We supply electrical wholesalers and need a bell transformer for home distribution boards. It feeds a doorbell or a door opener, stays on the mains all year and is loaded for seconds at a time.

1. Volume is 100,000 a year. Works cost should stay under €4.
2. It clips onto a 35 x 7.5 mm hat rail to EN 60715, with lips 1 mm thick. Nothing may reach more than 7 mm behind the rail's front face.
3. It takes two modules to DIN 43880: 36 mm wide at most, with a front 45 mm high from 44 mm before the rail. Overall it is at most 90 mm high and reaches at most 68 mm before the rail.
4. Input is 230 V, 50 Hz. Outputs are 8, 12 and 24 V at 8 VA, so 1 A at 8 V. Loaded voltage is within 15%. No output exceeds 33 V idle.
5. Idle loss is at most 1.5 W, and the hum can't be heard in the hallway.
6. A short between any two output terminals, or a push stuck for a day, does no harm. The unit works again after the mains has been off, with nothing to replace.
7. It has no earth. Mains and output windings are at least 6 mm apart over surfaces and withstand 4,000 V. Live parts are finger-safe (IP20).
8. Mains wires enter from below and bell wires from above. Terminals take 0.6 mm bell wire up to 4 mm² and stand 0.5 N m on the screwdriver.
9. An electrician removes it with an ordinary screwdriver and at most 15 N, without moving its neighbours.
10. The front carries a paper label of at least 20 x 4 mm, protected and changed without tools.
11. Mass is at most 360 g.
12. The air in the board reaches 40 °C.

The designer's answer:

**What the brief comes down to**

The transformer must fit behind a nose 45 mm high, in a case at most 36 mm wide. It idles for years and then gives 8 VA for seconds, so voltage drop and idle heat set its size. The hardest faults are the weak ones: a stuck push draws only the rated current. Positions below are from the rail's centre (up) and its front face (forward).

**1. A core that stands in the nose**

I choose EI 48 sheets: 48 x 40 mm, centre leg 16 mm, stack 16.5 mm (about 32 sheets of 0.5 mm, with their coating and gaps).
- The 48 mm side points forward, from 6 to 54 mm before the rail. The 40 mm side fits inside the nose's 42 mm. Turned round, 48 mm would not enter the nose.
- EI 54 is 45 mm high, as much as the whole nose outside. With a square stack it also weighs 1,944 mm² x 18 mm x 7.65 g/cm³ = 268 g, against 194 g here, which breaks the mass limit.
- A toroid would hum less, but its 2,930 primary turns must be shuttled through the ring. The cost aim decides for a spindle-wound bobbin. The I sheets are the slugs from the E sheets' windows, so little steel is wasted.

**2. Turns for a low idle loss and a usable 8 V**

- With 2,930 primary turns the flux density is 230 / (4.44 x 50 x 2,930 x 264 mm²) = 1.34 T, or 1.4 T in the steel itself. I expect about 1 W idle.
- One secondary of 400 turns is tapped at 148 and 204. Idle voltages are 230 x 148 / 2,930 = 11.6 V, then 16.0 and 31.4 V.
- At 1 A the 8 V tap loses about 3.3 V: 1.7 ohm of its own, and (578 + 40) x (148 / 2,930)² = 1.6 ohm from the primary side. That leaves 11.62 - 3.26 = 8.4 V cold.
- Wire is 0.40 mm up to 12 V, where 1 A flows, and 0.25 mm beyond, where 0.33 A flows. The primary is 0.10 mm.

**3. Windings side by side**

Coils wound over each other would need about 3 mm of bare margin at each end, 6 mm of a 24 mm window. A 3 mm divider costs half of that. Alone it is too short a path, so it has a groove, and a thin shroud round the primary has a key 2.5 mm deep in it. The path is now 0.9 + 2.5 + 0.6 + 3.1 + 0.9 = 8.0 mm. Collars on the bobbin reach 2 mm past the core and screen the pins from it.

**4. Two resettable protectors**

A fuse would have to be replaced, so a PTC thermistor sits in the mains line. It holds 60 mA, and a stuck push at 8 V draws about 56 mA. Current alone won't trip it, so it is bonded to the primary's flange and switches at 90 °C.

A short from 8 to 12 V draws 3.8 A but only 3.8 x 56 / 2,930 = 73 mA from the mains. A second protector, a polymer fuse that holds 0.7 A, therefore lies in the 12 V tap.

**5. Six rising-cage terminals in the shoulders**

- A plain screw would turn on thin bell wire and push it aside. A cage lifts the wire flat against a fixed tongue. It opens to 4 mm and shuts to 0.1 mm.
- The four output terminals stand at 8.7 mm pitch. This leaves 0.9 mm of wall between the last pocket and the grooves in the case's side; a 9 mm pitch would leave 0.45 mm.
- At 0.5 N m an M3 screw pulls about 0.5 / (0.15 x 0.003) = 1,100 N. As a beam fixed at both ends, the cage's floor sees 1,100 x 4.7 / 8 / 0.69 mm³ = 940 MPa. Soft steel would yield, so the 0.91 mm strip must be case-hardened; the program names only plain DC01 so far.
- The tongue is tinned brass, 1.21 mm thick. At its solder hole 2.2 mm² remain for 1 A.

**6. A latch with a steel spring**

Two fixed hooks reach 1.5 mm over the rail's upper lip, and an acetal slider catches the lower one. A spring moulded onto the slider would save a piece, but it would creep beside a core that is always warm. I use a stainless coil, 3 mm across, of 0.5 mm wire with 17 turns: 70,000 x 0.5⁴ / (8 x 2.5³ x 17) = 2.1 N/mm. It is squeezed from 17 to 14 mm at rest, 0.6 mm more on the rail (7 N) and 2.6 mm more when pulled right down (12 N).

The slider's slot ends in a 45° shoulder, which takes up play and presses the rail against the case.

**7. A case that closes one way and clamps the core**

- Base and cover meet 33 mm before the rail. A lip 3.5 mm high laps the joint along both sides and round the mains end. The cover has no rebate at the bell end, so it can't go on reversed.
- Two screws close the case. They also press two forks of the cover onto the core, against a rubber cushion squeezed by 0.5 mm. This and the varnish quieten the hum.
- Each screwdriver hole ends in a floor with a 4.5 mm opening. The driver's point passes and the 5.6 mm screw head stays in.
- The label lies under a clear flap that snaps onto the cover. A sprung tab holds it shut.

**How each piece is made at 100,000 a year**

- Base and cover: injection-moulded PC-ABS V0 with 0.5° draft. The base needs four slides for its wire mouths, grooves and hooks; the cover needs a plain two-plate mould.
- Flap (clear PC), slider (acetal), shroud halves (PA6 V0): two-plate moulds.
- Bobbin: PBT-GF30 V0, which stands solder and hot coils, in a split mould.
- Packets: M400-50A sheets, stamped and interlocked, then welded together at the outer legs.
- Cages: stamped, folded, tapped, hardened, zinc-plated. Tongues: stamped and tinned.
- Pins: headed from brass wire, knurled and tinned. Cushion: die-cut EPDM. Spring: coiled from stainless wire, with closed ends.
- Bought: M3 x 10 terminal screws, 2.5 x 10 tapping screws, both protectors, wire.

**Order of assembly**

1. Press eight pins into the bobbin, wind and tape the coils, and push on the shroud's halves.
2. Insert the E packet, weld on the I packet, and varnish.
3. Stick on the cushion; bond and solder the protectors.
4. Put screw and tongue into each cage and solder the six leads on the bench.
5. Push the slider with its spring down into the base's ways, from the rail recess, until its barbs snap out.
6. Lower the wired transformer and terminals into the base together; glue the mains leads to its side walls.
7. Fit the cover, drive two screws, snap in the flap, and test.

**Check against the brief**

1. Cost: not costed; parts, winding and bench soldering must be priced against the €4 before release. Scrapless sheets, one tapped secondary, stamped terminals and two case screws serve it.
2. Rail: met. The recess is 35.4 mm, the slot 1.2 mm, and the case reaches 5.2 mm behind the rail's face. Rails with thicker lips don't fit.
3. Envelope: met. 35.6 mm wide, 82 mm high over the heels, 61.8 mm forward with the flap shut (70 mm while it is open for a new label, past the 68 mm limit; whether that counts is still to be asked of the buyer); the nose is 45.0 mm high at 44 mm.
4. Voltage: met by calculation. 8.4, 12.3 and 24.3 V cold; 7.7, 11.5 and 22.9 V at 75 °C; 31.4 V idle at 230 V.
5. Idle loss and hum: to be tested; about 1 W expected.
6. Faults: to be tested. The weak spot is a short from 12 to 24 V. At 1.5 A it barely exceeds the fuse's 1.4 A trip current, with copper at 40 °C it no longer does, and the copper may reach about 145 °C first, hence class 180 wire (not in the model yet). The fuse must trip at a lower current, and its trip at the coil's heat must be worked out before the test. A stuck push may take over an hour to trip.
7. Insulation: 8 mm between windings, met. The 4,000 V and finger tests are to be done.
8. Terminals: wire range and entry met. The torque is to be tested, since the cage's floor is highly stressed; a hardness and case depth that carry the 940 MPa must be set first.
9. Release: to be tested. The spring asks for 12 N at the end of 2.6 mm, and friction adds to that; if it adds more than 3 N, the spring must be softer. The screwdriver enters the slider's eye along the case's lower end, clear of the neighbours.
10. Label: met, 22.4 x 4.2 mm under the flap's pane and clear of the tab's slit.
11. Mass: met, 320 g of the 360 g allowed, 194 g of it the core.
12. Air at 40 °C: to be tested, together with the faults.

design.py (build123d, millimetres) builds the pieces and their assembly, and ends with product, the parts list, where each made piece names the folder of its shop programs. Its other words: bodies: what moves as one, the first standing still; joins: how the copies of a body hold; joints: a tree, each at 0 in the pose drawn; holds_by: the pair that keeps a setting, or hand, or load; stops: copies that meet at the end of a range; couples: gears, screws, belts and cables; followers: pushed along until they touch; springs: their two ends; order: each copy with the way it comes from, and how far; show: about six seconds of the product at work; stands: false if it is held, hung or bolted down; mounted: what a wall, door or bench holds; in_place: wound, tied or threaded where it sits; limbs: a latch, tab or flap that bends as part of its piece; yearly: how many are made in a year; spec: the ratings, loads, sizes and flows of such a product; tools: tool points with their payload; harnesses: wires and cables with their ends, holds and runs, cut to length.

FILE: design.py
"""Bell transformer for a 35 mm rail: 230 V to 8, 12 and 24 V, 8 VA."""
from math import copysign, radians, tan

from build123d import *


# Case. Its pieces are drawn with x across, y up and z forward from the rail's face.
width, height, shoulder = 35.6, 80, 44
nose_height, nose_front, crown = 45, 60, 1.8
summit = nose_front + crown
corner_r, edge_r, hole_edge_r = 0.8, 0.4, 0.2
wall, rib, thin_wall, draft, play = 1.5, 1.3, 1, 0.5, 0.15
seam = 33
groove_w, groove_depth, groove_pitch, groove_sag = 2, 0.3, 3.9, 2.4
groove_count, short_grooves = 6, 2
cheek = seam - short_grooves * groove_pitch  # the cover's cheeks end on the first long groove
cover_back = cheek - groove_sag
cheek_lean = 0.4
base_wall, lap, lap_gap, skirt, lip_end = 2, 3.5, 0.05, 0.9, 27
hole_d, case_screw_y, screw_seat = 5.5, 25.5, 37
case_screw_d, case_screw_l, case_head_d, case_head_h = 2.5, 10, 4.8, 2.07
boss_d, boss_neck, boss_core_d, pilot_d, pilot_l, clear_d = 6, 4, 3.8, 2.1, 6.5, 2.8
boss_top = screw_seat - wall
slope = tan(radians(draft))

# Foot for an EN 60715 hat rail, 35 x 7.5
recess, rail_slot = 35.4, 1.2
pad_y, pad_depth, pad_end_depth = 20.4, 5.2, 3
hook_reach, hook_tip, hook_lead, hook_root_y = 1.5, 3, 0.6, 18.9
hook_l, pad_pocket_w, upper_pocket_l, lower_pocket_l = 8, 7.6, 18.8, 17.6
relief_l, relief_depth = 4.1, 1.1
heel_h, heel_front, nick = 2, 0.7, 1

# Rail slider and its spring
slider_w, spine_w, flange_back, slider_back, slider_travel = 13.6, 8.4, 1.5, 5, 2.6
catch_reach, catch_land, catch_ramp = 2.35, 0.5, 2.6
head_y, tail_y = -20, -41.8  # the tail stays within the heels, which take a drop
arm_root_y, arm_w, barb, barb_land, barb_rake, barb_seat_w = -27, 1.5, 1, 0.3, 15, 1.4
barb_slope = tan(radians(barb_rake))
barb_y = -height / 2 - 2 * play * barb_slope
eye_w, eye_h, eye_bar, eye_lead, eye_lead_l = 5.4, 2, 1.5, 1.3, 10
tunnel, tunnel_l, tail_slot = 3.4, 17.4, 2
spring_d, spring_wire, spring_l, spring_free, spring_coils = 3, 0.5, 14, 17, 17  # 7 N on the rail, 12 N pulled right down
spring_top = -19.5
post_w, post_l, post_h = 1.6, 2.4, 3.2
runner_w, runner_h = 6.4, 0.35

# Label flap, its recess and the nail groove
label_x, label_w = 3.9, 25.8
label_top, label_bottom, label_floor = 5.8, -0.8, 60.4
hinge_y, hinge_z, knuckle_d, flap_arm_w, pane_gap = 9.4, 60, 2.8, 1, 0.4
pip_d, pip_l, socket_l, arm_gap, paper, flap_swing = 1.2, 0.5, 1, 0.1, 0.2, 95
slit_w, slit_low, slit_top = 5, -1.4, 1.2
tab_w, tab_t, tab_l, tab_r, tab_lead, tab_y = 4.4, 1.15, 5.9, 0.4, 0.3, -0.15
keeper_y, keeper_z, keeper_ramp = -0.05, 55.5, 1.6
nail_depth, nail_y, nail_end, nail_land = 1.4, -0.6, -4.1, 15
nail_bevel = 0.7
slot_w = flap_arm_w + pip_l + 2 * arm_gap  # the arms spread in their slots as the pips go in
slot_top, slot_floor = hinge_y + knuckle_d / 2 + play, hinge_z - knuckle_d / 2 - play
land_w = label_w - 2 * slot_w
arm_x = land_w / 2 + arm_gap
pane_low, pane_top, pane_under = label_bottom + play - hinge_y, label_top - pane_gap - hinge_y, label_floor + paper - hinge_z
slots = [(label_x + s * (land_w + slot_w) / 2, (slot_top + label_bottom) / 2) for s in (-1, 1)]

# Rising-cage terminals for wire to 4 mm2
terminal_pitch, terminal_y = 8.7, 33.7
tube_d, keep_d = 7.4, 4.5
screw_d, screw_l, screw_pitch, head_d, head_h = 3, 10, 0.5, 5.6, 2.4
cage_w, cage_l, cage_t, cage_r, cage_lap_gap = 6.5, 5, 0.91, 0.5, 0.02
cage_travel, cage_gap, apron_w, apron_l = 3.9, 0.4, 2.8, 4.4
strip, tongue_z, tongue_w, tongue_r, leg_w, leg_y, leg_h = 1.21, 20.4, 4.3, 1, 3, 27.6, 8.8
solder_hole_d, solder_hole_z = 1.2, 6.4
mouth, mouth_wall, mouth_flare = 4, 2, 6
pocket_w, pocket_l = 7.1, 5.7
cage_floor, cage_top = -strip - mouth, cage_gap + 2 * cage_t + cage_lap_gap
room_y = terminal_y - pocket_l / 2 - rib
ledge = tongue_z - strip
tongue_tip = cage_l / 2 + cage_r + cage_t
tongue_heel, leg_back = -cage_l / 2 - 0.1, leg_y - terminal_y

# Transformer, drawn with x across, y toward the rail and z up the centre leg
core_z, core_w, stack, sheet = 30, 48, 16.5, 0.5  # EI 48
centre_leg, yoke, window_h = core_w / 3, core_w / 6, core_w / 2
core_h = window_h + 2 * yoke
cradle_y, cradle_h, fork_h, coil_room_w = 14, 5, 2.5, 31.9
cushion_w, cushion_l, cushion_t, cushion_squeeze = 14, 34, 3, 0.5
bore_w, bore_h = stack + 2 * play, centre_leg + 2 * play
flange_w, flange_t, flange_r, flange_taper = 31.2, 0.9, 1.5, 0.1
tube_t, tube_r = 1, 0.8
tube_w, tube_h = bore_w + 2 * tube_t, bore_h + 2 * tube_t
divider, keyway_w, keyway_depth, shroud_t, key_depth = 3, 1, 4.5, 0.6, 2.5
primary_l, secondary_l, tape = 8.8, 9.5, 0.1
primary_build, thick_build, secondary_build = 5.5, 4.4, 6.1  # 42 layers of 0.125, 10 of 0.44 and 6 of 0.28 over the enamel
primary_z, secondary_z = -(divider + primary_l) / 2, (divider + secondary_l) / 2
bobbin_end = {-1: primary_z - primary_l / 2 - flange_t, 1: secondary_z + secondary_l / 2 + flange_t}
pin_d, pin_l, pin_hole, solder_gap = 1, 9, 0.99, 0.02
pin_x, pin_y, far_pin_y, stud_d, stud_h = 12.7, 5.5, 10.5, 3, 3
collar_t, collar_l, collar_top = 1.1, 20, core_h / 2 + 2
end_d, inner_end_x, outer_end_x, end_offset, wrap_d, wrap_h, notch_w = 0.4, 11, 14.3, 2.3, 1.8, 1.2, 1.2
# 1.4 T. Idle 11.6, 16 and 31.4 V; at 8 VA 8.4, 12.3 and 24.3 V cold, and 7.7, 11.5 and 22.9 V at 75 C
mains_volts, mains_hz, primary_turns = 230, 50, 2930
tap_turns = {"8V": 148, "12V": 204, "24V": 400}
primary_wire, thick_wire, thin_wire = 0.1, 0.4, 0.25
lead_l, pin_to_dab, dab_to_tongue = 20, 10, 16
dab_x, dab_y, dab_z = 14.8, -25.5, 28.5
ptc_d, ptc_t, ptc_lead_d, ptc_pitch, ptc_bend, ptc_rise = 6, 3, 0.6, 5, 4, 6.2

case_screws = [(0, case_screw_y), (0, -case_screw_y)]
terminals = {  # net: x, and the upper or lower row
    "0V": (-1.5 * terminal_pitch, 1), "8V": (-0.5 * terminal_pitch, 1),
    "12V": (0.5 * terminal_pitch, 1), "24V": (1.5 * terminal_pitch, 1),
    "N": (-0.5 * terminal_pitch, -1), "L": (0.5 * terminal_pitch, -1)}
terminal_places = [Location((x, row * terminal_y, 0), (0, 0, 90 - 90 * row)) for x, row in terminals.values()]
pins = {  # net: side, y and end of the bobbin; the pins that take a lead stand toward the front
    "0V": (-1, -far_pin_y, 1), "8V": (-1, -pin_y, 1), "12V": (1, -pin_y, 1), "24V": (1, -far_pin_y, 1),
    "N": (-1, -pin_y, -1), "L": (1, -pin_y, -1), "PTC": (1, pin_y, -1), "tap": (1, pin_y, 1)}
pin_places = [Location((sx * pin_x, y, bobbin_end[sz] + sz * pin_l / 2), (90 - 90 * sz, 0, 0)) for sx, y, sz in pins.values()]
wire_ends = {  # winding: each of its ends, and the x at which it comes through the flange
    "primary": {"N": inner_end_x, "PTC": outer_end_x},
    "thick": {"0V": inner_end_x, "8V": inner_end_x, "tap": inner_end_x},
    "thin": {"tap": outer_end_x, "24V": outer_end_x}}


def level(z):
    return Plane.XY.offset(z)


def before_seam(gap=0.0, rim=seam):
    """All that lies in front of the joint between base and cover."""
    y = nose_height / 2 + gap
    with BuildPart() as space:
        with BuildSketch(Plane.YZ):
            with BuildLine():
                arc = ThreePointArc((cheek_lean - y, cheek - gap), (0, cover_back - gap), (y - cheek_lean, cheek - gap))
                Polyline(arc @ 1, (y, rim), (height, rim), (height, 2 * height),
                         (-height, 2 * height), (-height, rim), (-y, rim), arc @ 0)
            make_face()
        extrude(amount=height, both=True)
    return space.part


def seam_lip(gap=0.0):
    """The base's lip, which laps the joint along both sides and round the mains end; with a gap, its rebate.
    The cover has no rebate at the bell end, and so goes on one way only"""
    foot = cover_back - 2 * play
    outer, inner = skirt + lap_gap - min(gap, lap_gap), base_wall + slope * (seam - foot) + gap
    with BuildPart() as lip:
        with BuildSketch(level(foot)):
            Rectangle(width - 2 * outer, height - 2 * outer)
            Rectangle(width - 2 * inner, height - 2 * inner, mode=Mode.SUBTRACT)
            with Locations((0, lip_end + gap)):
                Rectangle(width, height, align=(Align.CENTER, Align.MIN), mode=Mode.SUBTRACT)
        extrude(amount=shoulder - cover_back, taper=draft)
        add(before_seam(-lap - gap, seam + lap + gap), mode=Mode.SUBTRACT)
    return lip.part


def nose(inset=0.0):
    """The crowned nose, 45 high for a DIN 43880 cover window; with an inset, the room in it."""
    root = nose_height + 2 * slope * (shoulder - cover_back)
    crown_r = ((nose_height / 2) ** 2 + crown ** 2) / (2 * crown)
    with BuildPart() as block:
        with BuildSketch(level(cover_back)):
            Rectangle(width - 2 * inset, root - 2 * inset)
        extrude(amount=shoulder, taper=draft)
        fillet(block.edges().group_by(Axis.Z)[1], corner_r)
        with BuildSketch(Plane.YZ), Locations((0, summit - crown_r)):
            Circle(crown_r - inset)
        extrude(amount=width, both=True, mode=Mode.INTERSECT)
        fillet(block.faces().sort_by(Axis.Z)[-1].edges(), edge_r)
    return block.part


def cover_form():
    """The cover's outside, with all that is sunk into it from the front."""
    with BuildPart() as form:
        with BuildSketch(level(cover_back)):
            Rectangle(width, height)
        extrude(amount=shoulder - cover_back, taper=draft)
        fillet(form.edges().group_by(Axis.Z)[1], corner_r)
        fillet(form.faces().sort_by(Axis.Z)[-1].edges(), edge_r)
        add(nose())
        add(before_seam(), mode=Mode.INTERSECT)
        # screwdriver holes, with a floor that passes the driver's point and keeps the screw in; wells of the case screws
        with BuildSketch(level(shoulder)), Locations(terminal_places):
            Circle(hole_d / 2)
        extrude(amount=seam + thin_wall - shoulder, taper=draft, mode=Mode.SUBTRACT)
        with BuildSketch(level(seam)), Locations(terminal_places):
            Circle(keep_d / 2)
        extrude(amount=thin_wall, mode=Mode.SUBTRACT)
        with BuildSketch(level(shoulder)), Locations(case_screws):
            Circle(hole_d / 2)
        extrude(amount=screw_seat - shoulder, taper=draft, mode=Mode.SUBTRACT)
        faces = form.faces().filter_by(Plane.XY).filter_by_position(Axis.Z, shoulder - play, shoulder + play)
        fillet([edge for face in faces for hole in face.inner_wires() for edge in hole.edges()], hole_edge_r)
        with BuildSketch(level(boss_top)), Locations(case_screws):
            Circle(clear_d / 2)
        extrude(amount=wall, mode=Mode.SUBTRACT)
        # label recess, and slots for the flap's arms
        with BuildSketch(level(label_floor)), Locations((label_x, label_bottom)):
            Rectangle(label_w, label_top - label_bottom, align=(Align.CENTER, Align.MIN))
        extrude(amount=summit - label_floor + play, mode=Mode.SUBTRACT)
        with BuildSketch(level(slot_floor)), Locations(slots):
            Rectangle(slot_w, slot_top - label_bottom)
        extrude(amount=summit - slot_floor + play, mode=Mode.SUBTRACT)
        # slit for the flap's tab; a ramp at its bottom leads onto the keeper
        with BuildSketch(Plane.YZ.offset(label_x)):
            Polygon((slit_low, summit), (slit_low, keeper_z + keeper_ramp), (keeper_y, keeper_z), (slit_top, keeper_z),
                    (slit_top, summit), align=None)
        extrude(amount=slit_w / 2, both=True, mode=Mode.SUBTRACT)
        # nail groove on both sides of the catch
        for start, end in ((-width / 2, label_x - nail_land / 2), (label_x + nail_land / 2, label_x + label_w / 2)):
            with BuildSketch(Plane.YZ.offset(start)):
                Polygon((play, summit + play), (nail_end, summit), (nail_y, summit - nail_depth), align=None)
            extrude(amount=end - start, mode=Mode.SUBTRACT)
    return form.part


def cover_room():
    """The hollow of the cover, less what hangs into it"""
    ceiling, core_front = shoulder - wall, core_z + core_w / 2
    with BuildPart() as room:
        with BuildSketch(level(cover_back)):
            Rectangle(width - 2 * wall, height - 2 * wall)
        extrude(amount=ceiling - cover_back, taper=draft)
        fillet(room.edges().group_by(Axis.Z)[1], corner_r)
        fillet(room.edges().group_by(Axis.Z)[-1], edge_r)
        add(nose(wall))
        # tubes over the terminal screws, screw wells, and a wall before each row of terminals
        with BuildSketch(level(ceiling)), Locations(terminal_places):
            Circle(tube_d / 2)
            Rectangle(rib, -2 * leg_back - strip)
        with BuildSketch(level(ceiling)), GridLocations(0, 2 * leg_y + strip, 1, 2):
            Rectangle(width, rib)
        extrude(amount=seam - ceiling, taper=draft, mode=Mode.SUBTRACT)
        with BuildSketch(level(ceiling)), Locations(case_screws):
            Circle(hole_d / 2 + thin_wall)
        extrude(amount=boss_top - ceiling, taper=draft, mode=Mode.SUBTRACT)
        # notches for the base's bosses
        with BuildSketch(level(seam)), Locations(case_screws):
            Rectangle(boss_d - 2 * play, 2 * (room_y + rib - case_screw_y))
        extrude(amount=boss_top - seam)
        # two forks, by which the case screws clamp the core onto its cushion
        with BuildSketch(level(nose_front)), GridLocations(0, 2 * cradle_y, 1, 2):
            Rectangle(width, rib)
        extrude(amount=core_front - fork_h - nose_front, taper=draft, mode=Mode.SUBTRACT)
        with Locations((0, 0, core_front - fork_h)):
            Box(stack + 2 * play, core_h, 2 * fork_h)
        # the wall steps in behind the nail groove, the recess and the slots
        with BuildSketch(level(label_floor - rib)):
            with Locations((0, nail_y)):
                Rectangle(width, -nail_end)
            with Locations((label_x, 0)):
                Rectangle(label_w + 2 * rib, label_top + rib, align=(Align.CENTER, Align.MIN))
        extrude(amount=wall, mode=Mode.SUBTRACT)
        with BuildSketch(level(label_floor)), Locations(slots):
            Rectangle(slot_w + 2 * thin_wall, slot_top - label_bottom + 2 * rib)
        extrude(amount=slot_floor - thin_wall - label_floor, mode=Mode.SUBTRACT)
        # the keeper of the flap's tab hangs under the slit
        with BuildSketch(level(label_floor)), Locations((label_x, keeper_y + slope * (label_floor - keeper_z))):
            Rectangle(tab_w, keeper_y - slit_low + rib, align=(Align.CENTER, Align.MAX))
        extrude(amount=keeper_z - thin_wall - label_floor, taper=draft, mode=Mode.SUBTRACT)
        # sockets for the flap's pips
        with BuildSketch(level(hinge_z + (pip_d + play) / 2)), Locations((label_x, hinge_y)):
            with GridLocations(land_w - socket_l, 0, 2, 1):
                Rectangle(socket_l, pip_d + play)
        extrude(amount=-3 * wall)
    return room.part


def make_cover():
    with BuildPart() as cover:
        add(cover_form())
        add(cover_room(), mode=Mode.SUBTRACT)
        add(seam_lip(lap_gap), mode=Mode.SUBTRACT)
        # fingers, just clear of the legs, keep the tongues in their seats
        with BuildSketch(level(seam)), Locations(terminal_places), Locations((0, leg_back + strip / 2)):
            Rectangle(leg_w - 2 * play, thin_wall)
        extrude(amount=tongue_z + leg_h + 2 * play - seam, taper=draft)
    return cover.part


def side_grooves():
    """The grooves of the right side: four bow round the cover's cheek, two stop at it."""
    y = nose_height / 2 + play - cheek_lean
    with BuildPart() as grooves:
        with BuildSketch(Plane.YZ.offset(width / 2 - groove_depth)):
            for k in range(groove_count):
                front = seam - k * groove_pitch
                back = front - groove_w
                with BuildLine():
                    for z in (front, back):
                        ThreePointArc((-y, z), (0, z - groove_sag), (y, z))
                    for s in (-1, 1):
                        Polyline((s * y, front), (s * height, front), (s * height, back), (s * y, back))
                make_face()
        extrude(amount=wall)
    return grooves.part


def slider_ways():
    """The two undercut ways in which the slider's flanges run, each with a raked seat for its barb"""
    way_w, way_h = (slider_w - runner_w) / 2 + 2 * play, runner_h + flange_back + 2 * play
    with BuildPart() as ways:
        with BuildSketch(Plane.XZ.offset(height / 2)), Locations((0, runner_h)), GridLocations(runner_w + way_w, 0, 2, 1):
            Rectangle(way_w, way_h, align=(Align.CENTER, Align.MAX))
        extrude(amount=slider_travel - head_y - height / 2 - play, taper=draft)
        with BuildSketch(level(runner_h)):
            with Locations((slider_w / 2, barb_y)):
                Polygon((0, 0), (barb_seat_w, 0), (barb_seat_w, barb_seat_w * barb_slope), align=None)
            mirror(about=Plane.YZ)
        extrude(amount=-way_h)
    return ways.part


def base_room():
    """The transformer's room; it runs down beside the mains terminals"""
    with BuildPart() as room:
        with BuildSketch(level(seam)):
            with Locations((0, room_y)):
                Rectangle(width - 2 * base_wall, room_y + height / 2 - base_wall, align=(Align.CENTER, Align.MAX))
            with Locations((0, -height / 2)):
                Rectangle(terminal_pitch + pocket_w + 2 * rib, height - 2 * room_y, mode=Mode.SUBTRACT)
        extrude(amount=wall - seam, taper=draft)
        fillet(room.edges().group_by(Axis.Z)[0], edge_r)
        # the side walls are eased beside the bobbin
        with BuildSketch(level(seam)):
            Rectangle(coil_room_w, 2 * (cradle_y - rib))
        extrude(amount=2 * wall - seam, taper=draft)
    return room.part


def terminal_pocket():
    """The room for one terminal, about its screw"""
    end = height / 2 - terminal_y - mouth_wall
    with BuildPart() as pocket:
        with BuildSketch(level(seam)):
            Rectangle(pocket_w, pocket_l)
        with BuildSketch(level(seam)):
            Rectangle(apron_w + 5 * play, end, align=(Align.CENTER, Align.MIN))
        extrude(amount=wall - seam, taper=draft)
        # seats for the tongue's tip and neck
        with BuildSketch(level(seam)):
            Rectangle(tongue_w + 4 * play, end, align=(Align.CENTER, Align.MIN))
        with BuildSketch(level(seam)):
            Rectangle(leg_w + 4 * play, -leg_back, align=(Align.CENTER, Align.MAX))
        extrude(amount=ledge - seam, taper=draft)
        # the rib on which the open cage stops
        with BuildSketch(level(wall)):
            Rectangle(terminal_pitch, rib)
        extrude(amount=ledge - mouth - cage_t - wall, taper=draft, mode=Mode.SUBTRACT)
    return pocket.part


def wire_mouths():
    """The funnels in the end walls, which take in the wires' insulation"""
    depth = mouth_wall + 2 * play
    size = mouth + 2 * depth * tan(radians(mouth_flare))
    with BuildPart() as mouths:
        for x, row in terminals.values():
            with BuildSketch(Plane((x, row * height / 2, ledge - mouth / 2), x_dir=(1, 0, 0), z_dir=(0, -row, 0))):
                Rectangle(size, size)
        extrude(amount=depth, taper=mouth_flare)
    return mouths.part


def make_base():
    edge, end, side = recess / 2, height / 2, width / 2 - wall
    hook_y, core_back = edge - hook_reach, core_z - core_w / 2
    with BuildPart() as base:
        # side outline with the rail recess
        with BuildSketch(Plane.YZ):
            Polygon((end, seam), (-end, seam), (-end, -pad_end_depth), (-pad_y, -pad_depth), (-edge, -rail_slot), (-edge, 0),
                    (edge, 0), (edge, -hook_tip), (hook_root_y, -pad_depth), (end, -pad_end_depth), align=None)
        extrude(amount=width / 2, both=True)
        fillet(base.edges().filter_by(Axis.Z).group_by(SortBy.LENGTH)[-1], corner_r)
        # at each side a hook for the rail's upper lip, and a heel
        with BuildSketch(Plane.YZ.offset(-width / 2), Plane.YZ.offset(width / 2 - hook_l)):
            Polygon((edge, -rail_slot), (hook_y + hook_lead, -rail_slot), (hook_y, -rail_slot - hook_lead),
                    (hook_y, -hook_tip), (hook_root_y, -pad_depth), align=None)
            with Locations((0, -heel_front)), Locations((-end, 0)):
                RectangleRounded(2 * heel_h, pad_end_depth - heel_front, edge_r, align=(Align.CENTER, Align.MAX))
        extrude(amount=hook_l)
        # the sides: room for the cover's cheeks, grooves, and two shallow notches
        add(before_seam(play), mode=Mode.SUBTRACT)
        with PolarLocations(0, 2):
            add(side_grooves(), mode=Mode.SUBTRACT)
        with Locations((0, relief_l / 2 - edge, relief_depth / 2)), GridLocations(width, 0, 2, 1):
            Box(2 * corner_r, relief_l, relief_depth, mode=Mode.SUBTRACT)
        with Locations((0, -end, nick / 2 - heel_front)), GridLocations(width, 0, 2, 1):
            Box(2 * corner_r, 2 * nick, nick, mode=Mode.SUBTRACT)
        add(seam_lip())
        add(base_room(), mode=Mode.SUBTRACT)
        with Locations(terminal_places):
            add(terminal_pocket(), mode=Mode.SUBTRACT)
        add(wire_mouths(), mode=Mode.SUBTRACT)
        # the wall between line and neutral runs on into the cover
        with BuildSketch(level(seam)), Locations((0, wall - end)):
            Rectangle(thin_wall, end - wall - room_y, align=(Align.CENTER, Align.MIN))
        extrude(amount=lap, taper=draft)
        # screw bosses, with webs that locate the core lengthwise, and the core's cradles
        with BuildSketch(level(wall)), PolarLocations(case_screw_y, 2, 90):
            Circle(boss_d / 2)
        extrude(amount=boss_top - wall, taper=draft)
        with BuildSketch(level(wall)), PolarLocations(case_screw_y, 2, 90):
            Rectangle(room_y + rib / 2 - case_screw_y, boss_neck, align=(Align.MIN, Align.CENTER))
        extrude(amount=seam - wall, taper=draft)
        with BuildSketch(level(wall)), PolarLocations(core_h / 2 + play, 2, 90):
            Rectangle(boss_d / 2, rib, align=(Align.MIN, Align.CENTER))
        extrude(amount=ledge - wall, taper=draft)
        with BuildSketch(level(wall)), GridLocations(0, 2 * cradle_y, 1, 2):
            Rectangle(2 * side, rib)
        extrude(amount=core_back + cradle_h - wall, taper=draft)
        with BuildSketch(level(core_back + cradle_h)):
            Rectangle(stack + 3 * play, core_h)
        extrude(amount=cushion_squeeze - cushion_t - cradle_h, taper=2 * draft, mode=Mode.SUBTRACT)
        # pilot holes, and the bosses cored from behind
        with BuildSketch(level(boss_top)), Locations(case_screws):
            Circle(pilot_d / 2)
        extrude(amount=-pilot_l, taper=draft, mode=Mode.SUBTRACT)
        with BuildSketch(), Locations(case_screws):
            Circle(boss_core_d / 2)
        extrude(amount=boss_top - pilot_l, taper=draft, mode=Mode.SUBTRACT)
        # from behind: pockets in the pads, the slider's channel and the spring's post
        with BuildSketch(level(-pad_depth)):
            with Locations((0, end - wall)):
                Rectangle(2 * side, upper_pocket_l, align=(Align.CENTER, Align.MAX))
                with GridLocations(2 * (side - pad_pocket_w) - rib, 0, 2, 1):
                    Rectangle(rib, height, mode=Mode.SUBTRACT)
            with Locations((0, wall - end)), GridLocations(2 * side - pad_pocket_w, 0, 2, 1):
                Rectangle(pad_pocket_w, lower_pocket_l, align=(Align.CENTER, Align.MIN))
            Rectangle(spine_w + 3 * play, height, align=(Align.CENTER, Align.MAX))
            Rectangle(slider_w + 3 * play, slider_travel - head_y, align=(Align.CENTER, Align.MAX))
        extrude(amount=pad_depth, taper=draft, mode=Mode.SUBTRACT)
        add(slider_ways(), mode=Mode.SUBTRACT)
        with BuildSketch(), Locations((0, spring_top - spring_l - post_l / 2)):
            Rectangle(post_w, post_l)
        extrude(amount=-post_h, taper=draft)
        # a ramp leads the screwdriver into the slider's eye
        with BuildSketch(Plane.YZ):
            Polygon((-end, 0), (eye_lead - end, 0), (-end, eye_lead_l), align=None)
        extrude(amount=eye_w / 2 - play, both=True, mode=Mode.SUBTRACT)
    return base.part


def spring_tunnel():
    """The spring's room in the slider, and the narrow slot in the tail by which the base's post enters."""
    with BuildPart() as room:
        with BuildSketch(), Locations((0, spring_top)):
            Rectangle(tunnel, tunnel_l, align=(Align.CENTER, Align.MAX))
        extrude(amount=-tunnel, taper=draft)
        fillet(room.edges().group_by(Axis.Z)[0].sort_by(SortBy.LENGTH)[-2:], edge_r)
        with BuildSketch(), Locations((0, tail_y)):
            Rectangle(tail_slot, tunnel_l)
        extrude(amount=-tunnel, taper=draft)
    return room.part


def make_slider():
    edge, tip, half = -recess / 2, catch_reach - recess / 2, slider_w / 2
    with BuildPart() as slider:
        # guide flanges, which end in two barbed arms; the barbs are raked, so that the spring draws them into their seats
        with BuildSketch(level(-flange_back)):
            Polygon((0, tip), (0, tail_y), (spine_w / 2, tail_y), (spine_w / 2, arm_root_y), (half - arm_w, arm_root_y),
                    (half - arm_w, tail_y), (half, tail_y), (half + barb, barb_y - barb_land),
                    (half + barb, barb_y + barb * barb_slope), (half, barb_y), (half, tip), align=None)
            mirror(about=Plane.YZ)
        extrude(amount=flange_back - play)
        # head and spine
        with BuildSketch(level(-flange_back)), Locations((0, tip)):
            Rectangle(slider_w, tip - head_y, align=(Align.CENTER, Align.MAX))
            Rectangle(spine_w, tip - tail_y, align=(Align.CENTER, Align.MAX))
        extrude(amount=flange_back - slider_back, taper=2 * draft)
        # slot for the rail's lip, whose slanted end presses the rail against the floor and the hooks; the lead-in ramp
        with BuildSketch(Plane.YZ):
            Polygon((edge, 0), (edge + rail_slot, -rail_slot), (tip, -rail_slot), (tip, 0), align=None)
            Polygon((tip, -rail_slot - catch_land), (tip - catch_ramp, -slider_back), (tip, -slider_back), align=None)
        extrude(amount=slider_w, both=True, mode=Mode.SUBTRACT)
        add(spring_tunnel(), mode=Mode.SUBTRACT)
        # eye for a screwdriver
        with BuildSketch(level(-flange_back)) as eye, Locations((0, tail_y + eye_bar + eye_h / 2)):
            Rectangle(eye_w, eye_h)
        extrude(amount=flange_back, mode=Mode.SUBTRACT)
        extrude(eye.sketch, amount=-slider_back, taper=-2 * draft, mode=Mode.SUBTRACT)
    return slider.part


def make_spring():
    with BuildPart() as spring:
        with BuildSketch():
            Circle(spring_d / 2)
            Circle(spring_d / 2 - spring_wire, mode=Mode.SUBTRACT)
        extrude(amount=spring_l)
    return spring.part


def make_flap():
    """Clear label flap, about the middle of its hinge."""
    face, r = summit - hinge_z, knuckle_d / 2
    with BuildPart() as flap:
        with BuildSketch(Plane.YZ):
            with BuildLine():
                ThreePointArc((0, r), (pane_top, face - play), (pane_low, face))
                Polyline((pane_low, face), (pane_low, pane_under), (pane_top, -r), (0, -r), (0, r))
            make_face()
            Circle(r)
        extrude(amount=arm_x + flap_arm_w, both=True)
        # between the arms only the pane stays
        with BuildSketch(Plane.YZ):
            Polygon((pane_low, pane_under), (pane_low, -face), (face, -face), (face, face), (pane_top, face),
                    (pane_top, pane_under), align=None)
        extrude(amount=arm_x, both=True, mode=Mode.SUBTRACT)
        # pips, bevelled on the side that goes in first
        with GridLocations(2 * arm_x - pip_l, 0, 2, 1):
            Cylinder(pip_d / 2, pip_l, rotation=(0, 90, 0))
        with BuildSketch(Plane.XZ):
            Polygon((0, -pip_d), (arm_x, -pip_d), (arm_x, -pip_l), (arm_x - pip_l, 0), (0, 0), align=None)
            mirror(about=Plane.YZ)
        extrude(amount=pip_d, both=True, mode=Mode.SUBTRACT)
        # over the nail groove the edge is undercut; beside the tab two feet stand on the recess's floor
        with BuildSketch(Plane.YZ.offset(nail_land / 2), Plane.YZ.offset(-label_w / 2)), Locations((pane_low, pane_under)):
            Polygon((0, nail_bevel), (0, -nail_bevel), (2 * nail_bevel, -nail_bevel), align=None)
        extrude(amount=(label_w - nail_land) / 2, mode=Mode.SUBTRACT)
        with BuildSketch(level(pane_under)), Locations((0, pane_low + tab_t / 2)), GridLocations(2 * slit_w, 0, 2, 1):
            Rectangle(slit_w / 2, tab_t)
        extrude(amount=-paper)
        # the tab presses on its keeper behind the hinge, and so draws the flap shut; it bends by 0.3 to open
        with BuildSketch(level(pane_under)), Locations((0, tab_y - hinge_y + tab_t / 2)):
            Rectangle(tab_w, tab_t)
        extrude(amount=-tab_l, taper=draft)
        root = flap.edges().filter_by(Axis.X).filter_by(lambda edge: abs(edge.length - tab_w) < play)
        fillet(root.group_by(Axis.Z)[-1], tab_r)
        chamfer(flap.edges().group_by(Axis.Z)[0].sort_by(Axis.Y)[0], tab_lead)
    return flap.part


def cage_strap():
    """A strip folded into a frame, its ends lapped at the roof; the tongue's face is z = 0."""
    x, r, floor = (cage_w - cage_t) / 2, cage_r + cage_t / 2, cage_floor - cage_t / 2
    inner, outer = cage_gap + cage_t / 2, cage_top - cage_t / 2
    with BuildPart() as cage:
        with BuildSketch(Plane.XZ):
            with BuildLine():
                FilletPolyline((r - x, inner), (x, inner), (x, floor), (-x, floor), (-x, outer), (x, outer), radius=r)
            trace(line_width=cage_t)
        extrude(amount=cage_l / 2, both=True)
        # an apron shuts the mouth behind the rising floor
        with BuildSketch(Plane.YZ):
            with BuildLine():
                FilletPolyline((0, floor), (cage_l / 2 + r, floor), (cage_l / 2 + r, cage_floor - apron_l), radius=r)
            trace(line_width=cage_t)
        extrude(amount=apron_w / 2, both=True)
    return cage.part


def make_cage():
    """The thread runs through both layers of the roof, so that the screw locks the lap."""
    with BuildPart() as cage:
        add(cage_strap())
        Cylinder(screw_d / 2, screw_l, align=(Align.CENTER, Align.CENTER, Align.MIN), mode=Mode.SUBTRACT)
    return cage.part


def make_tongue():
    """The blade that the wire is pressed against, and its solder leg."""
    with BuildPart() as tongue:
        with BuildSketch(Plane.YZ):
            with BuildLine():
                FilletPolyline((tongue_tip, -strip / 2), (leg_back + strip / 2, -strip / 2), (leg_back + strip / 2, leg_h),
                               radius=tongue_r + strip / 2)
            trace(line_width=strip)
        extrude(amount=leg_w / 2, both=True)
        with BuildSketch(), Locations((0, (tongue_tip + tongue_heel) / 2)):
            Rectangle(tongue_w, tongue_tip - tongue_heel)
        extrude(amount=-strip)
        with Locations((0, leg_back, solder_hole_z)):
            Cylinder(solder_hole_d / 2, 4 * strip, rotation=(90, 0, 0), mode=Mode.SUBTRACT)
    return tongue.part


def pan_screw(d, length, head, high, tip_d, tip_l):
    with BuildPart() as screw:
        with BuildSketch(Plane.XZ) as half:
            Polygon((0, -length), (tip_d / 2, -length), (d / 2, tip_l - length), (d / 2, 0), (head / 2, 0),
                    (head / 2, high), (0, high), align=None)
            fillet(half.vertices().group_by(Axis.Y)[-1].sort_by(Axis.X)[-1], high / 2)
        revolve(axis=Axis.Z)
        with BuildSketch(Plane.XZ, Plane.YZ):
            Polygon((-d / 2, high), (-d / 6, high / 3), (d / 6, high / 3), (d / 2, high), align=None)
        extrude(amount=d / 8, both=True, mode=Mode.SUBTRACT)
    return screw.part


def make_terminal_screw():
    return pan_screw(screw_d, screw_l, head_d, head_h, tip_d=2.3, tip_l=0.35)


def make_case_screw():
    return pan_screw(case_screw_d, case_screw_l, case_head_d, case_head_h, tip_d=0.5, tip_l=2)


def make_e_packet():
    with BuildPart() as core:
        with BuildSketch(Plane.YZ):
            with Locations((0, -yoke / 2)):
                Rectangle(core_w, window_h + yoke)
            with GridLocations(centre_leg + yoke, 0, 2, 1):
                Rectangle(yoke, window_h, mode=Mode.SUBTRACT)
        extrude(amount=stack / 2, both=True)
    return core.part


def make_i_packet():
    with BuildPart() as core:
        Box(stack, core_w, yoke)
    return core.part


def make_cushion():
    """Self-adhesive rubber, 40 Shore A, which the cradles press into; it takes up the core's play and damps its hum."""
    with BuildPart() as cushion:
        with BuildSketch():
            RectangleRounded(cushion_w, cushion_l, corner_r)
        extrude(amount=cushion_t)
    return cushion.part


def bobbin_spool():
    """The bobbin's outside: two chambers and a grooved divider. The primary's flanges are lower by the shroud's wall."""
    tube, floor = (tube_w, tube_h, tube_r), flange_w - 2 * (shroud_t + keyway_depth)
    with BuildPart() as spool:
        for s, length, rim in ((-1, primary_l, flange_w - 2 * shroud_t), (1, secondary_l, flange_w)):
            near, far = divider / 2, divider / 2 + length
            groove, flange = (floor, floor, flange_r), (rim, rim, flange_r)
            for z, outline in ((0, groove), (keyway_w / 2, groove), (keyway_w / 2 + flange_taper, flange),
                               (near - flange_taper, flange), (near, tube), (far, tube),
                               (far + flange_taper, flange), (far + flange_t, flange)):
                with BuildSketch(level(s * z)):
                    RectangleRounded(*outline)
            loft(ruled=True)
    return spool.part


def wire_exit(net, x):
    """Where a winding's end passes the flange, beside its pin."""
    sx, y, sz = pins[net]
    return Vector(sx * x, y - copysign(end_offset, y), bobbin_end[sz])


def make_bobbin():
    """Bobbin for an EI 48 core."""
    with BuildPart() as bobbin:
        add(bobbin_spool())
        for s, end in bobbin_end.items():
            with BuildSketch():
                Rectangle(bore_w, bore_h)
            extrude(amount=end, taper=-draft, mode=Mode.SUBTRACT)
            # collars reach past the yokes, and keep pins, thermistors and leads from the core
            with BuildSketch(level(end)), GridLocations(bore_w + collar_t + 2 * play, 0, 2, 1):
                Rectangle(collar_t, collar_l)
            extrude(amount=s * collar_top - end, taper=draft)
        # notches for the windings' ends, and a stud for each pin
        for net, x in (end for ends in wire_ends.values() for end in ends.items()):
            with Locations(wire_exit(net, flange_w / 2)):
                Box(flange_w - 2 * x + notch_w, notch_w, 3 * flange_t, mode=Mode.SUBTRACT)
        for sx, y, sz in pins.values():
            with BuildSketch(level(bobbin_end[sz])), Locations((sx * pin_x, y)):
                Circle(stud_d / 2)
            extrude(amount=sz * stud_h, taper=2 * draft)
            with Locations((sx * pin_x, y, bobbin_end[sz] + sz * stud_h / 2)):
                Cylinder(pin_hole / 2, stud_h, mode=Mode.SUBTRACT)
    return bobbin.part


def make_pin():
    with BuildPart() as pin:
        Cylinder(pin_d / 2, pin_l)
        chamfer(pin.edges().filter_by(GeomType.CIRCLE), play)
    return pin.part


def wound(z, length, inner, outer, winding=None, tier=1):
    """What is wound from inner to outer over the bobbin's tube, with its ends wrapped round their pins."""
    with BuildPart() as coil:
        with BuildSketch(level(z)):
            RectangleRounded(tube_w + 2 * outer, tube_h + 2 * outer, tube_r + outer)
            RectangleRounded(tube_w + 2 * inner, tube_h + 2 * inner, tube_r + inner, mode=Mode.SUBTRACT)
        extrude(amount=length / 2, both=True)
        for net, x in wire_ends.get(winding, {}).items():
            sx, y, sz = pins[net]
            riser = wire_exit(net, x) + (0, 0, sz * (stud_h + tier * (wrap_h + play) - wrap_h / 2))
            pin = Vector(sx * pin_x, y, riser.Z)
            with BuildSketch(level(z)), Locations((riser.X, riser.Y)):
                Circle(end_d / 2)
            extrude(amount=riser.Z + sz * end_d - z)
            with BuildSketch(Plane(riser, z_dir=pin - riser)):
                Circle(0.45 * end_d)
            extrude(amount=(pin - riser).length)
            with Locations(pin):
                Cylinder(wrap_d / 2, wrap_h)
                Cylinder(pin_d / 2 + solder_gap, wrap_h, mode=Mode.SUBTRACT)
    return coil.part


def make_primary():
    return wound(primary_z, primary_l, 0, primary_build, "primary")


def make_thick_secondary():
    return wound(secondary_z, secondary_l, 0, thick_build, "thick")


def make_thin_secondary():
    return wound(secondary_z, secondary_l, thick_build, secondary_build, "thin", tier=2)


def make_primary_tape():
    return wound(primary_z, primary_l, primary_build, primary_build + tape)


def make_secondary_tape():
    return wound(secondary_z, secondary_l, secondary_build, secondary_build + tape)


def make_shroud():
    """Half of the cap round the primary, with a key in the divider's groove and a lip between flange and yoke.
    The halves meet at two corners, where the round coils lie far below the rims."""
    out, low, lean = flange_w / 2, bobbin_end[-1], flange_taper / 2
    rim, key = out - shroud_t, shroud_t / 2
    with BuildPart() as shroud:
        with BuildSketch(Plane.XZ, Plane.YZ):
            Polygon((rim, low), (out, low), (out, key + lean), (rim - key_depth, key), (rim - key_depth, -key),
                    (rim, -key - lean), align=None)
        with BuildSketch(Plane.YZ):
            tip, foot = collar_l / 2 + play, low - shroud_t - lean
            Polygon((out, low), (rim, low), (tip, low - lean), (tip, foot), (out, foot - lean), align=None)
        extrude(amount=out, both=True)
        split(bisect_by=Plane((0, 0, 0), z_dir=(1, 1, 0)).offset(lap_gap))
    return shroud.part


def make_ptc():
    """A coated disc that lies flat on a coil's flange; its leads are bent up to the pins on either side."""
    with BuildPart() as ptc:
        Cylinder(ptc_d / 2, ptc_t, align=(Align.CENTER, Align.CENTER, Align.MIN))
        fillet(ptc.edges().filter_by(GeomType.CIRCLE), edge_r)
        for s in (-1, 1):
            start, x, y = s * ptc_pitch / 2, s * (pin_d + ptc_lead_d) / 2, s * pin_y
            with BuildLine():
                FilletPolyline((start, 0, ptc_t / 2), (start, -ptc_bend, ptc_t / 2), (start, -ptc_bend, ptc_rise),
                               (x, y, ptc_rise), (x, y, pin_l), radius=1.5 * ptc_lead_d)
            with BuildSketch(Plane.XZ), Locations((start, ptc_t / 2)):
                Circle(ptc_lead_d / 2)
            sweep()
    return ptc.part


mid = height / 2 + heel_h
case = Location((0, 0, mid), (90, 0, 0))
transformer = Location((0, -core_z, mid))


def at(x, y, z):
    """A point of the case in the product's frame."""
    return [x, -z, mid + y]


def lead(n, net, colour, amps):
    """The lead from a bobbin pin to its terminal; both ends are hooked in and soldered on the bench.
    A mains lead is sleeved as well, and glued to the base's side wall, away from the core."""
    (x, row), (sx, y, _) = terminals[net], pins[net]
    harness = {"name": f"{net} lead", "after": f"@terminal {n}",
               "ends": {"pin": {"on": f"Bobbin pin-{n}", "by": "solder", "out": [0, 0, row],
                                "at": at(sx * pin_x, bobbin_end[row] + row * pin_l, core_z - y)},
                        "tongue": {"on": f"Contact tongue-{n}", "by": "solder", "out": [0, -1, -1] if row > 0 else [sx, 1, 1],
                                   "at": at(x, row * leg_y, tongue_z + solder_hole_z), "after": f"Contact tongue-{n}"}},
               "runs": [["pin", lead_l, "tongue"]],
               "wires": [[net, "pin.1", "tongue.1", f"AWG24 {colour} PTFE", amps]]}
    if row < 0:
        harness["holds"] = {"dab": {"by": "glue", "on": "Base-1", "at": at(sx * dab_x, dab_y, dab_z), "along": [0, 1, 0],
                                    "after": "@wired unit"}}
        harness["runs"] = [{"via": ["pin", pin_to_dab, "dab", dab_to_tongue, "tongue"], "cover": "sleeve"}]
    return harness


if __name__ == "__main__":
    cage, tongue, pin = make_cage(), make_tongue(), make_pin()
    shroud, ptc = make_shroud(), make_ptc()
    terminal_screw, case_screw = make_terminal_screw(), make_case_screw()
    assembly = Compound(children=[
        case * make_base(),  # Base-1
        case * make_cover(),  # Cover-1
        *[case * Pos(x, y, screw_seat) * case_screw for x, y in case_screws],  # Case screw
        case * Pos(label_x, hinge_y, hinge_z) * make_flap(),  # Label flap-1
        case * make_slider(),  # Rail slider-1
        case * Location((0, spring_top, -tunnel / 2), (90, 0, 0)) * make_spring(),  # Slider spring-1
        *[case * place * Pos(Z=tongue_z) * cage for place in terminal_places],  # Terminal cage
        *[case * place * Pos(Z=tongue_z) * tongue for place in terminal_places],  # Contact tongue
        *[case * place * Pos(Z=tongue_z + screw_l) * terminal_screw for place in terminal_places],  # Terminal screw
        transformer * make_e_packet(),  # E packet-1
        transformer * Pos(Z=(window_h + yoke) / 2) * make_i_packet(),  # I packet-1
        case * Pos(Z=core_z - core_w / 2 - cushion_t) * make_cushion(),  # Core cushion-1
        transformer * make_bobbin(),  # Bobbin-1
        *[transformer * place * pin for place in pin_places],  # Bobbin pin
        transformer * make_primary(),  # Primary winding-1
        transformer * make_thick_secondary(),  # Thick secondary winding-1
        transformer * make_thin_secondary(),  # Thin secondary winding-1
        transformer * make_primary_tape(),  # Primary tape-1
        transformer * make_secondary_tape(),  # Secondary tape-1
        *[transformer * Rot(Z=turn) * shroud for turn in (0, 180)],  # Coil shroud
        transformer * Location((pin_x, 0, bobbin_end[-1]), (0, 180, 0)) * ptc,  # PTC thermistor-1
        transformer * Pos(pin_x, 0, bobbin_end[1]) * ptc,  # Resettable fuse-1
    ])

numbers = range(1, len(terminals) + 1)
front, back, up, down = [0, -1, 0], [0, 1, 0], [0, 0, 1], [0, 0, -1]

product = {
    "name": "DIN rail bell transformer",
    "yearly": 100000,
    "pieces": {
        "Base": {"folder": "base", "material": "PC-ABS V0", "finish": "white plastic"},
        "Cover": {"folder": "cover", "material": "PC-ABS V0", "finish": "white plastic"},
        "Case screw": {"bought": f"TAPPING {case_screw_d}x{case_screw_l}"},
        "Label flap": {"folder": "flap", "material": "PC", "finish": "clear"},
        "Rail slider": {"folder": "slider", "material": "acetal (POM)", "finish": "white plastic"},
        "Slider spring": {"folder": "spring", "material": "stainless steel 304", "finish": "stainless steel"},
        "Terminal cage": {"folder": "cage", "material": "steel DC01", "finish": "zinc steel",
                          "threads": [{"male": False, "d": screw_d, "pitch": screw_pitch,
                                       "from": [0, 0, cage_gap], "to": [0, 0, cage_top]}]},
        "Contact tongue": {"folder": "tongue", "material": "brass C260", "finish": "tin"},
        "Terminal screw": {"bought": f"ISO7045 M{screw_d}x{screw_l}"},
        "E packet": {"folder": "e_packet", "material": "electrical steel M400-50A", "finish": "steel"},
        "I packet": {"folder": "i_packet", "material": "electrical steel M400-50A", "finish": "steel"},
        "Core cushion": {"folder": "cushion", "material": "rubber EPDM", "finish": "black rubber"},
        "Bobbin": {"folder": "bobbin", "material": "PBT-GF30 V0", "finish": "black plastic"},
        "Bobbin pin": {"folder": "pin", "material": "brass C260", "finish": "tin"},
        # coils and tapes are drawn as solid rings, not turn by turn
        "Primary winding": {"folder": "primary", "material": "copper winding", "finish": "copper"},
        "Thick secondary winding": {"folder": "thick_secondary", "material": "copper winding", "finish": "copper"},
        "Thin secondary winding": {"folder": "thin_secondary", "material": "copper winding", "finish": "copper"},
        # the tapes are adhesive polyester film
        "Primary tape": {"folder": "primary_tape", "material": "insulation winding", "finish": "yellow plastic"},
        "Secondary tape": {"folder": "secondary_tape", "material": "insulation winding", "finish": "yellow plastic"},
        "Coil shroud": {"folder": "shroud", "material": "PA6 V0", "finish": "white plastic"},
        # in the line, and bonded to the primary's flange: a short trips it by current, a slow overload by the coil's heat
        "PTC thermistor": {"bought": "PTC thermistor 265 V, switches at 90 C, holds 60 mA, 40 ohm, disc 6",
                           "finish": "blue plastic", "material": "ceramic", "grams": 0.5},
        # in the 12 V tap, and bonded to the secondary's flange: shorts to the 8 and 24 V terminals (3.8 and 1.5 A) pass it
        "Resettable fuse": {"bought": "polymer PTC fuse 30 V, holds 0.7 A, trips at 1.4 A, 0.2 ohm, disc 6",
                            "finish": "yellow plastic", "material": "plastic", "grams": 0.3},
    },
    "bodies": {
        "case": ["Base-1"], "flap": ["Label flap-1"], "slider": ["Rail slider-1"],
        **{f"screw {n}": [f"Terminal screw-{n}"] for n in numbers},
        **{f"cage {n}": [f"Terminal cage-{n}"] for n in numbers},
    },
    "joins": [
        # the pins hold by a knurl of 1.2 across, and are drawn plain
        *[[f"Bobbin pin-{n}", "Bobbin-1", "press"] for n in range(1, len(pins) + 1)],
        # a TIG seam across the sheets at each outer leg
        ["I packet-1", "E packet-1", "weld"],
        # the tapes' adhesive, and one dip in varnish that bonds coils, bobbin, shroud and core
        ["Primary winding-1", "Bobbin-1", "glue"], ["Thick secondary winding-1", "Bobbin-1", "glue"],
        ["Thin secondary winding-1", "Thick secondary winding-1", "glue"], ["Bobbin-1", "E packet-1", "glue"],
        ["Primary tape-1", "Primary winding-1", "glue"], ["Secondary tape-1", "Thin secondary winding-1", "glue"],
        ["Coil shroud-1", "Bobbin-1", "glue"], ["Coil shroud-2", "Bobbin-1", "glue"],
        # heat-conducting adhesive
        ["PTC thermistor-1", "Bobbin-1", "glue"], ["Resettable fuse-1", "Bobbin-1", "glue"],
        # the windings' ends and taps; each protector lies between a winding's pin and a lead's
        *[["Thick secondary winding-1", f"Bobbin pin-{n}", "solder"] for n in (1, 2, 8)],
        *[["Thin secondary winding-1", f"Bobbin pin-{n}", "solder"] for n in (8, 4)],
        *[["Resettable fuse-1", f"Bobbin pin-{n}", "solder"] for n in (3, 8)],
        *[["Primary winding-1", f"Bobbin pin-{n}", "solder"] for n in (5, 7)],
        *[["PTC thermistor-1", f"Bobbin pin-{n}", "solder"] for n in (6, 7)],
        ["Core cushion-1", "E packet-1", "glue"], ["Rail slider-1", "Base-1", "snap"], ["Label flap-1", "Cover-1", "snap"],
    ],
    "joints": [
        # the tab only keeps the flap shut; open, a finger holds it up
        {"name": "flap", "type": "hinge", "on": "case", "moves": "flap", "at": at(label_x, hinge_y, hinge_z),
         "axis": [-1, 0, 0], "range": [0, flap_swing], "holds_by": ["Label flap-1", "Cover-1"]},
        {"name": "latch", "type": "slide", "on": "case", "moves": "slider", "at": at(0, head_y, -flange_back),
         "axis": down, "range": [0, slider_travel]},
        *[{"name": f"screw {n}", "type": "hinge", "on": "case", "moves": f"screw {n}", "at": at(x, row * terminal_y, tongue_z),
           "axis": back, "range": [0, 360 * cage_travel / screw_pitch]} for n, (x, row) in zip(numbers, terminals.values())],
        *[{"name": f"cage {n}", "type": "slide", "on": "case", "moves": f"cage {n}", "at": at(x, row * terminal_y, tongue_z),
           "axis": front, "range": [0, cage_travel]} for n, (x, row) in zip(numbers, terminals.values())],
    ],
    "stops": [
        *[{"joint": "flap", "at": end, "between": ["Label flap-1", "Cover-1"]} for end in (0, flap_swing)],
        *[{"joint": "latch", "at": end, "between": ["Rail slider-1", "Base-1"]} for end in (0, slider_travel)],
        *[{"joint": f"cage {n}", "at": 0, "between": [f"Terminal cage-{n}", "Base-1"]} for n in numbers],
        *[{"joint": f"cage {n}", "at": cage_travel, "between": [f"Terminal cage-{n}", f"Contact tongue-{n}"]} for n in numbers],
    ],
    "couples": [{"follows": f"cage {n}", "drive": f"screw {n}", "ratio": screw_pitch / 360,
                 "between": [f"Terminal cage-{n}", f"Terminal screw-{n}"]} for n in numbers],
    "limbs": [{"name": "tab", "of": "Label flap-1", "axis": [1, 0, 0], "range": [0, 4],
               "at": at(label_x, tab_y + tab_t / 2, label_floor),
               "box": [[-slit_w / 2, pane_low - tab_t, pane_under - tab_l - play],
                       [slit_w / 2, pane_low + 2 * tab_t, pane_under - paper]]}],
    "followers": [{"joint": "tab", "between": ["Label flap-1", "Cover-1"], "toward": -1}],
    "springs": [{"copy": "Slider spring-1", "from": ["case", at(0, spring_top - spring_l, -tunnel / 2)],
                 "to": ["slider", at(0, spring_top, -tunnel / 2)]}],
    "harnesses": [lead(1, "0V", "black", 1), lead(2, "8V", "yellow", 1), lead(3, "12V", "orange", 0.67),
                  lead(4, "24V", "red", 0.33), lead(5, "N", "blue", 0.06), lead(6, "L", "brown", 0.06)],
    "order": [
        {"group": "transformer", "steps": [
            {"put": ["Bobbin-1"]},
            {"put": [f"Bobbin pin-{n}" for n in (1, 2, 3, 4, 8)], "from": up, "travel": 10},
            {"put": [f"Bobbin pin-{n}" for n in (5, 6, 7)], "from": down, "travel": 10},
            *[{"put": [f"{name}-1"], "in_place": "wound"} for name in (
                "Primary winding", "Thick secondary winding", "Thin secondary winding",
                "Primary tape", "Secondary tape")],
            {"put": ["Coil shroud-1"], "from": [1, 1, 0], "travel": 30},
            {"put": ["Coil shroud-2"], "from": [-1, -1, 0], "travel": 30},
            {"put": ["E packet-1"], "from": down, "travel": core_h},
            {"put": ["I packet-1"], "from": up, "travel": 15},
            {"put": ["Core cushion-1"], "from": back, "travel": 10},
            {"put": ["PTC thermistor-1"], "from": down, "travel": 15},
            {"put": ["Resettable fuse-1"], "from": up, "travel": 15}]},
        {"group": "latch", "steps": [{"put": ["Rail slider-1"]}, {"put": ["Slider spring-1"], "from": front, "travel": 10}]},
        *[{"group": f"terminal {n}", "steps": [
            {"put": [f"Terminal cage-{n}"]},
            {"put": [f"Terminal screw-{n}"], "from": front, "travel": 10},
            {"put": [f"Contact tongue-{n}"], "from": [0, 0, -row], "travel": 12}]}
          for n, (x, row) in zip(numbers, terminals.values())],
        # transformer and terminals are wired on the bench, and go into the base together
        {"group": "wired unit", "steps": [
            {"put": ["@transformer"]},
            *[{"put": [f"@terminal {n}"], "from": front, "travel": 50} for n in numbers]]},
        {"put": ["Base-1"]},
        {"put": ["@latch"], "path": [[0, 0, 28], [0, 15, 0]]},
        {"put": ["@wired unit"], "from": front, "travel": 50},
        {"put": ["Cover-1"], "from": front, "travel": 40},
        {"put": ["Case screw-1", "Case screw-2"], "from": front, "travel": 40},
        {"put": ["Label flap-1"], "from": front, "travel": 10},
    ],
    "show": [
        {"move": {"flap": 90, "latch": slider_travel}, "seconds": 1.5},
        {"move": {"latch": 0}, "seconds": 0.5},
        {"move": {f"screw {n}": 1800 for n in numbers}, "seconds": 3},
        {"move": {"flap": 0}, "seconds": 1},
    ],
    "stands": False,
    "mounted": ["Base-1"],
    "spec": {
        "mates": [["Base-1", "DIN foot"], ["E packet-1", "EI core 48"], ["Bobbin-1", "EI bobbin 48"]],
        # the foot swings forward, then the unit lifts off its hooks
        "swap": {"pull": front, "grip": "Cover-1", "release": "latch", "live": False, "tools": True},
        # the volts are the input's; amps and watts are the output's, at 8 V and for short duty
        "volts": mains_volts, "amps": 1, "hz": mains_hz, "watts": 8, "cooling": "AN", "ip": 20,
        "watts_lost": 4,  # for the seconds of a ring; 1 when idle
        "ka": 0.0038, "bil_kv": 6,  # the windings limit the worst short, from the 8 to the 12 V terminal, to 3.8 A
        "grams": 320, "size": [width, summit + pad_depth, height + heel_h],
        "work": [{"drive": "screw 1", "by": "hand", "out": "cage 1", "travel": cage_travel, "newtons": 1000}],
        "loads": [{"joint": "screw 1", "newton_metres": 0.5}],
    },
}
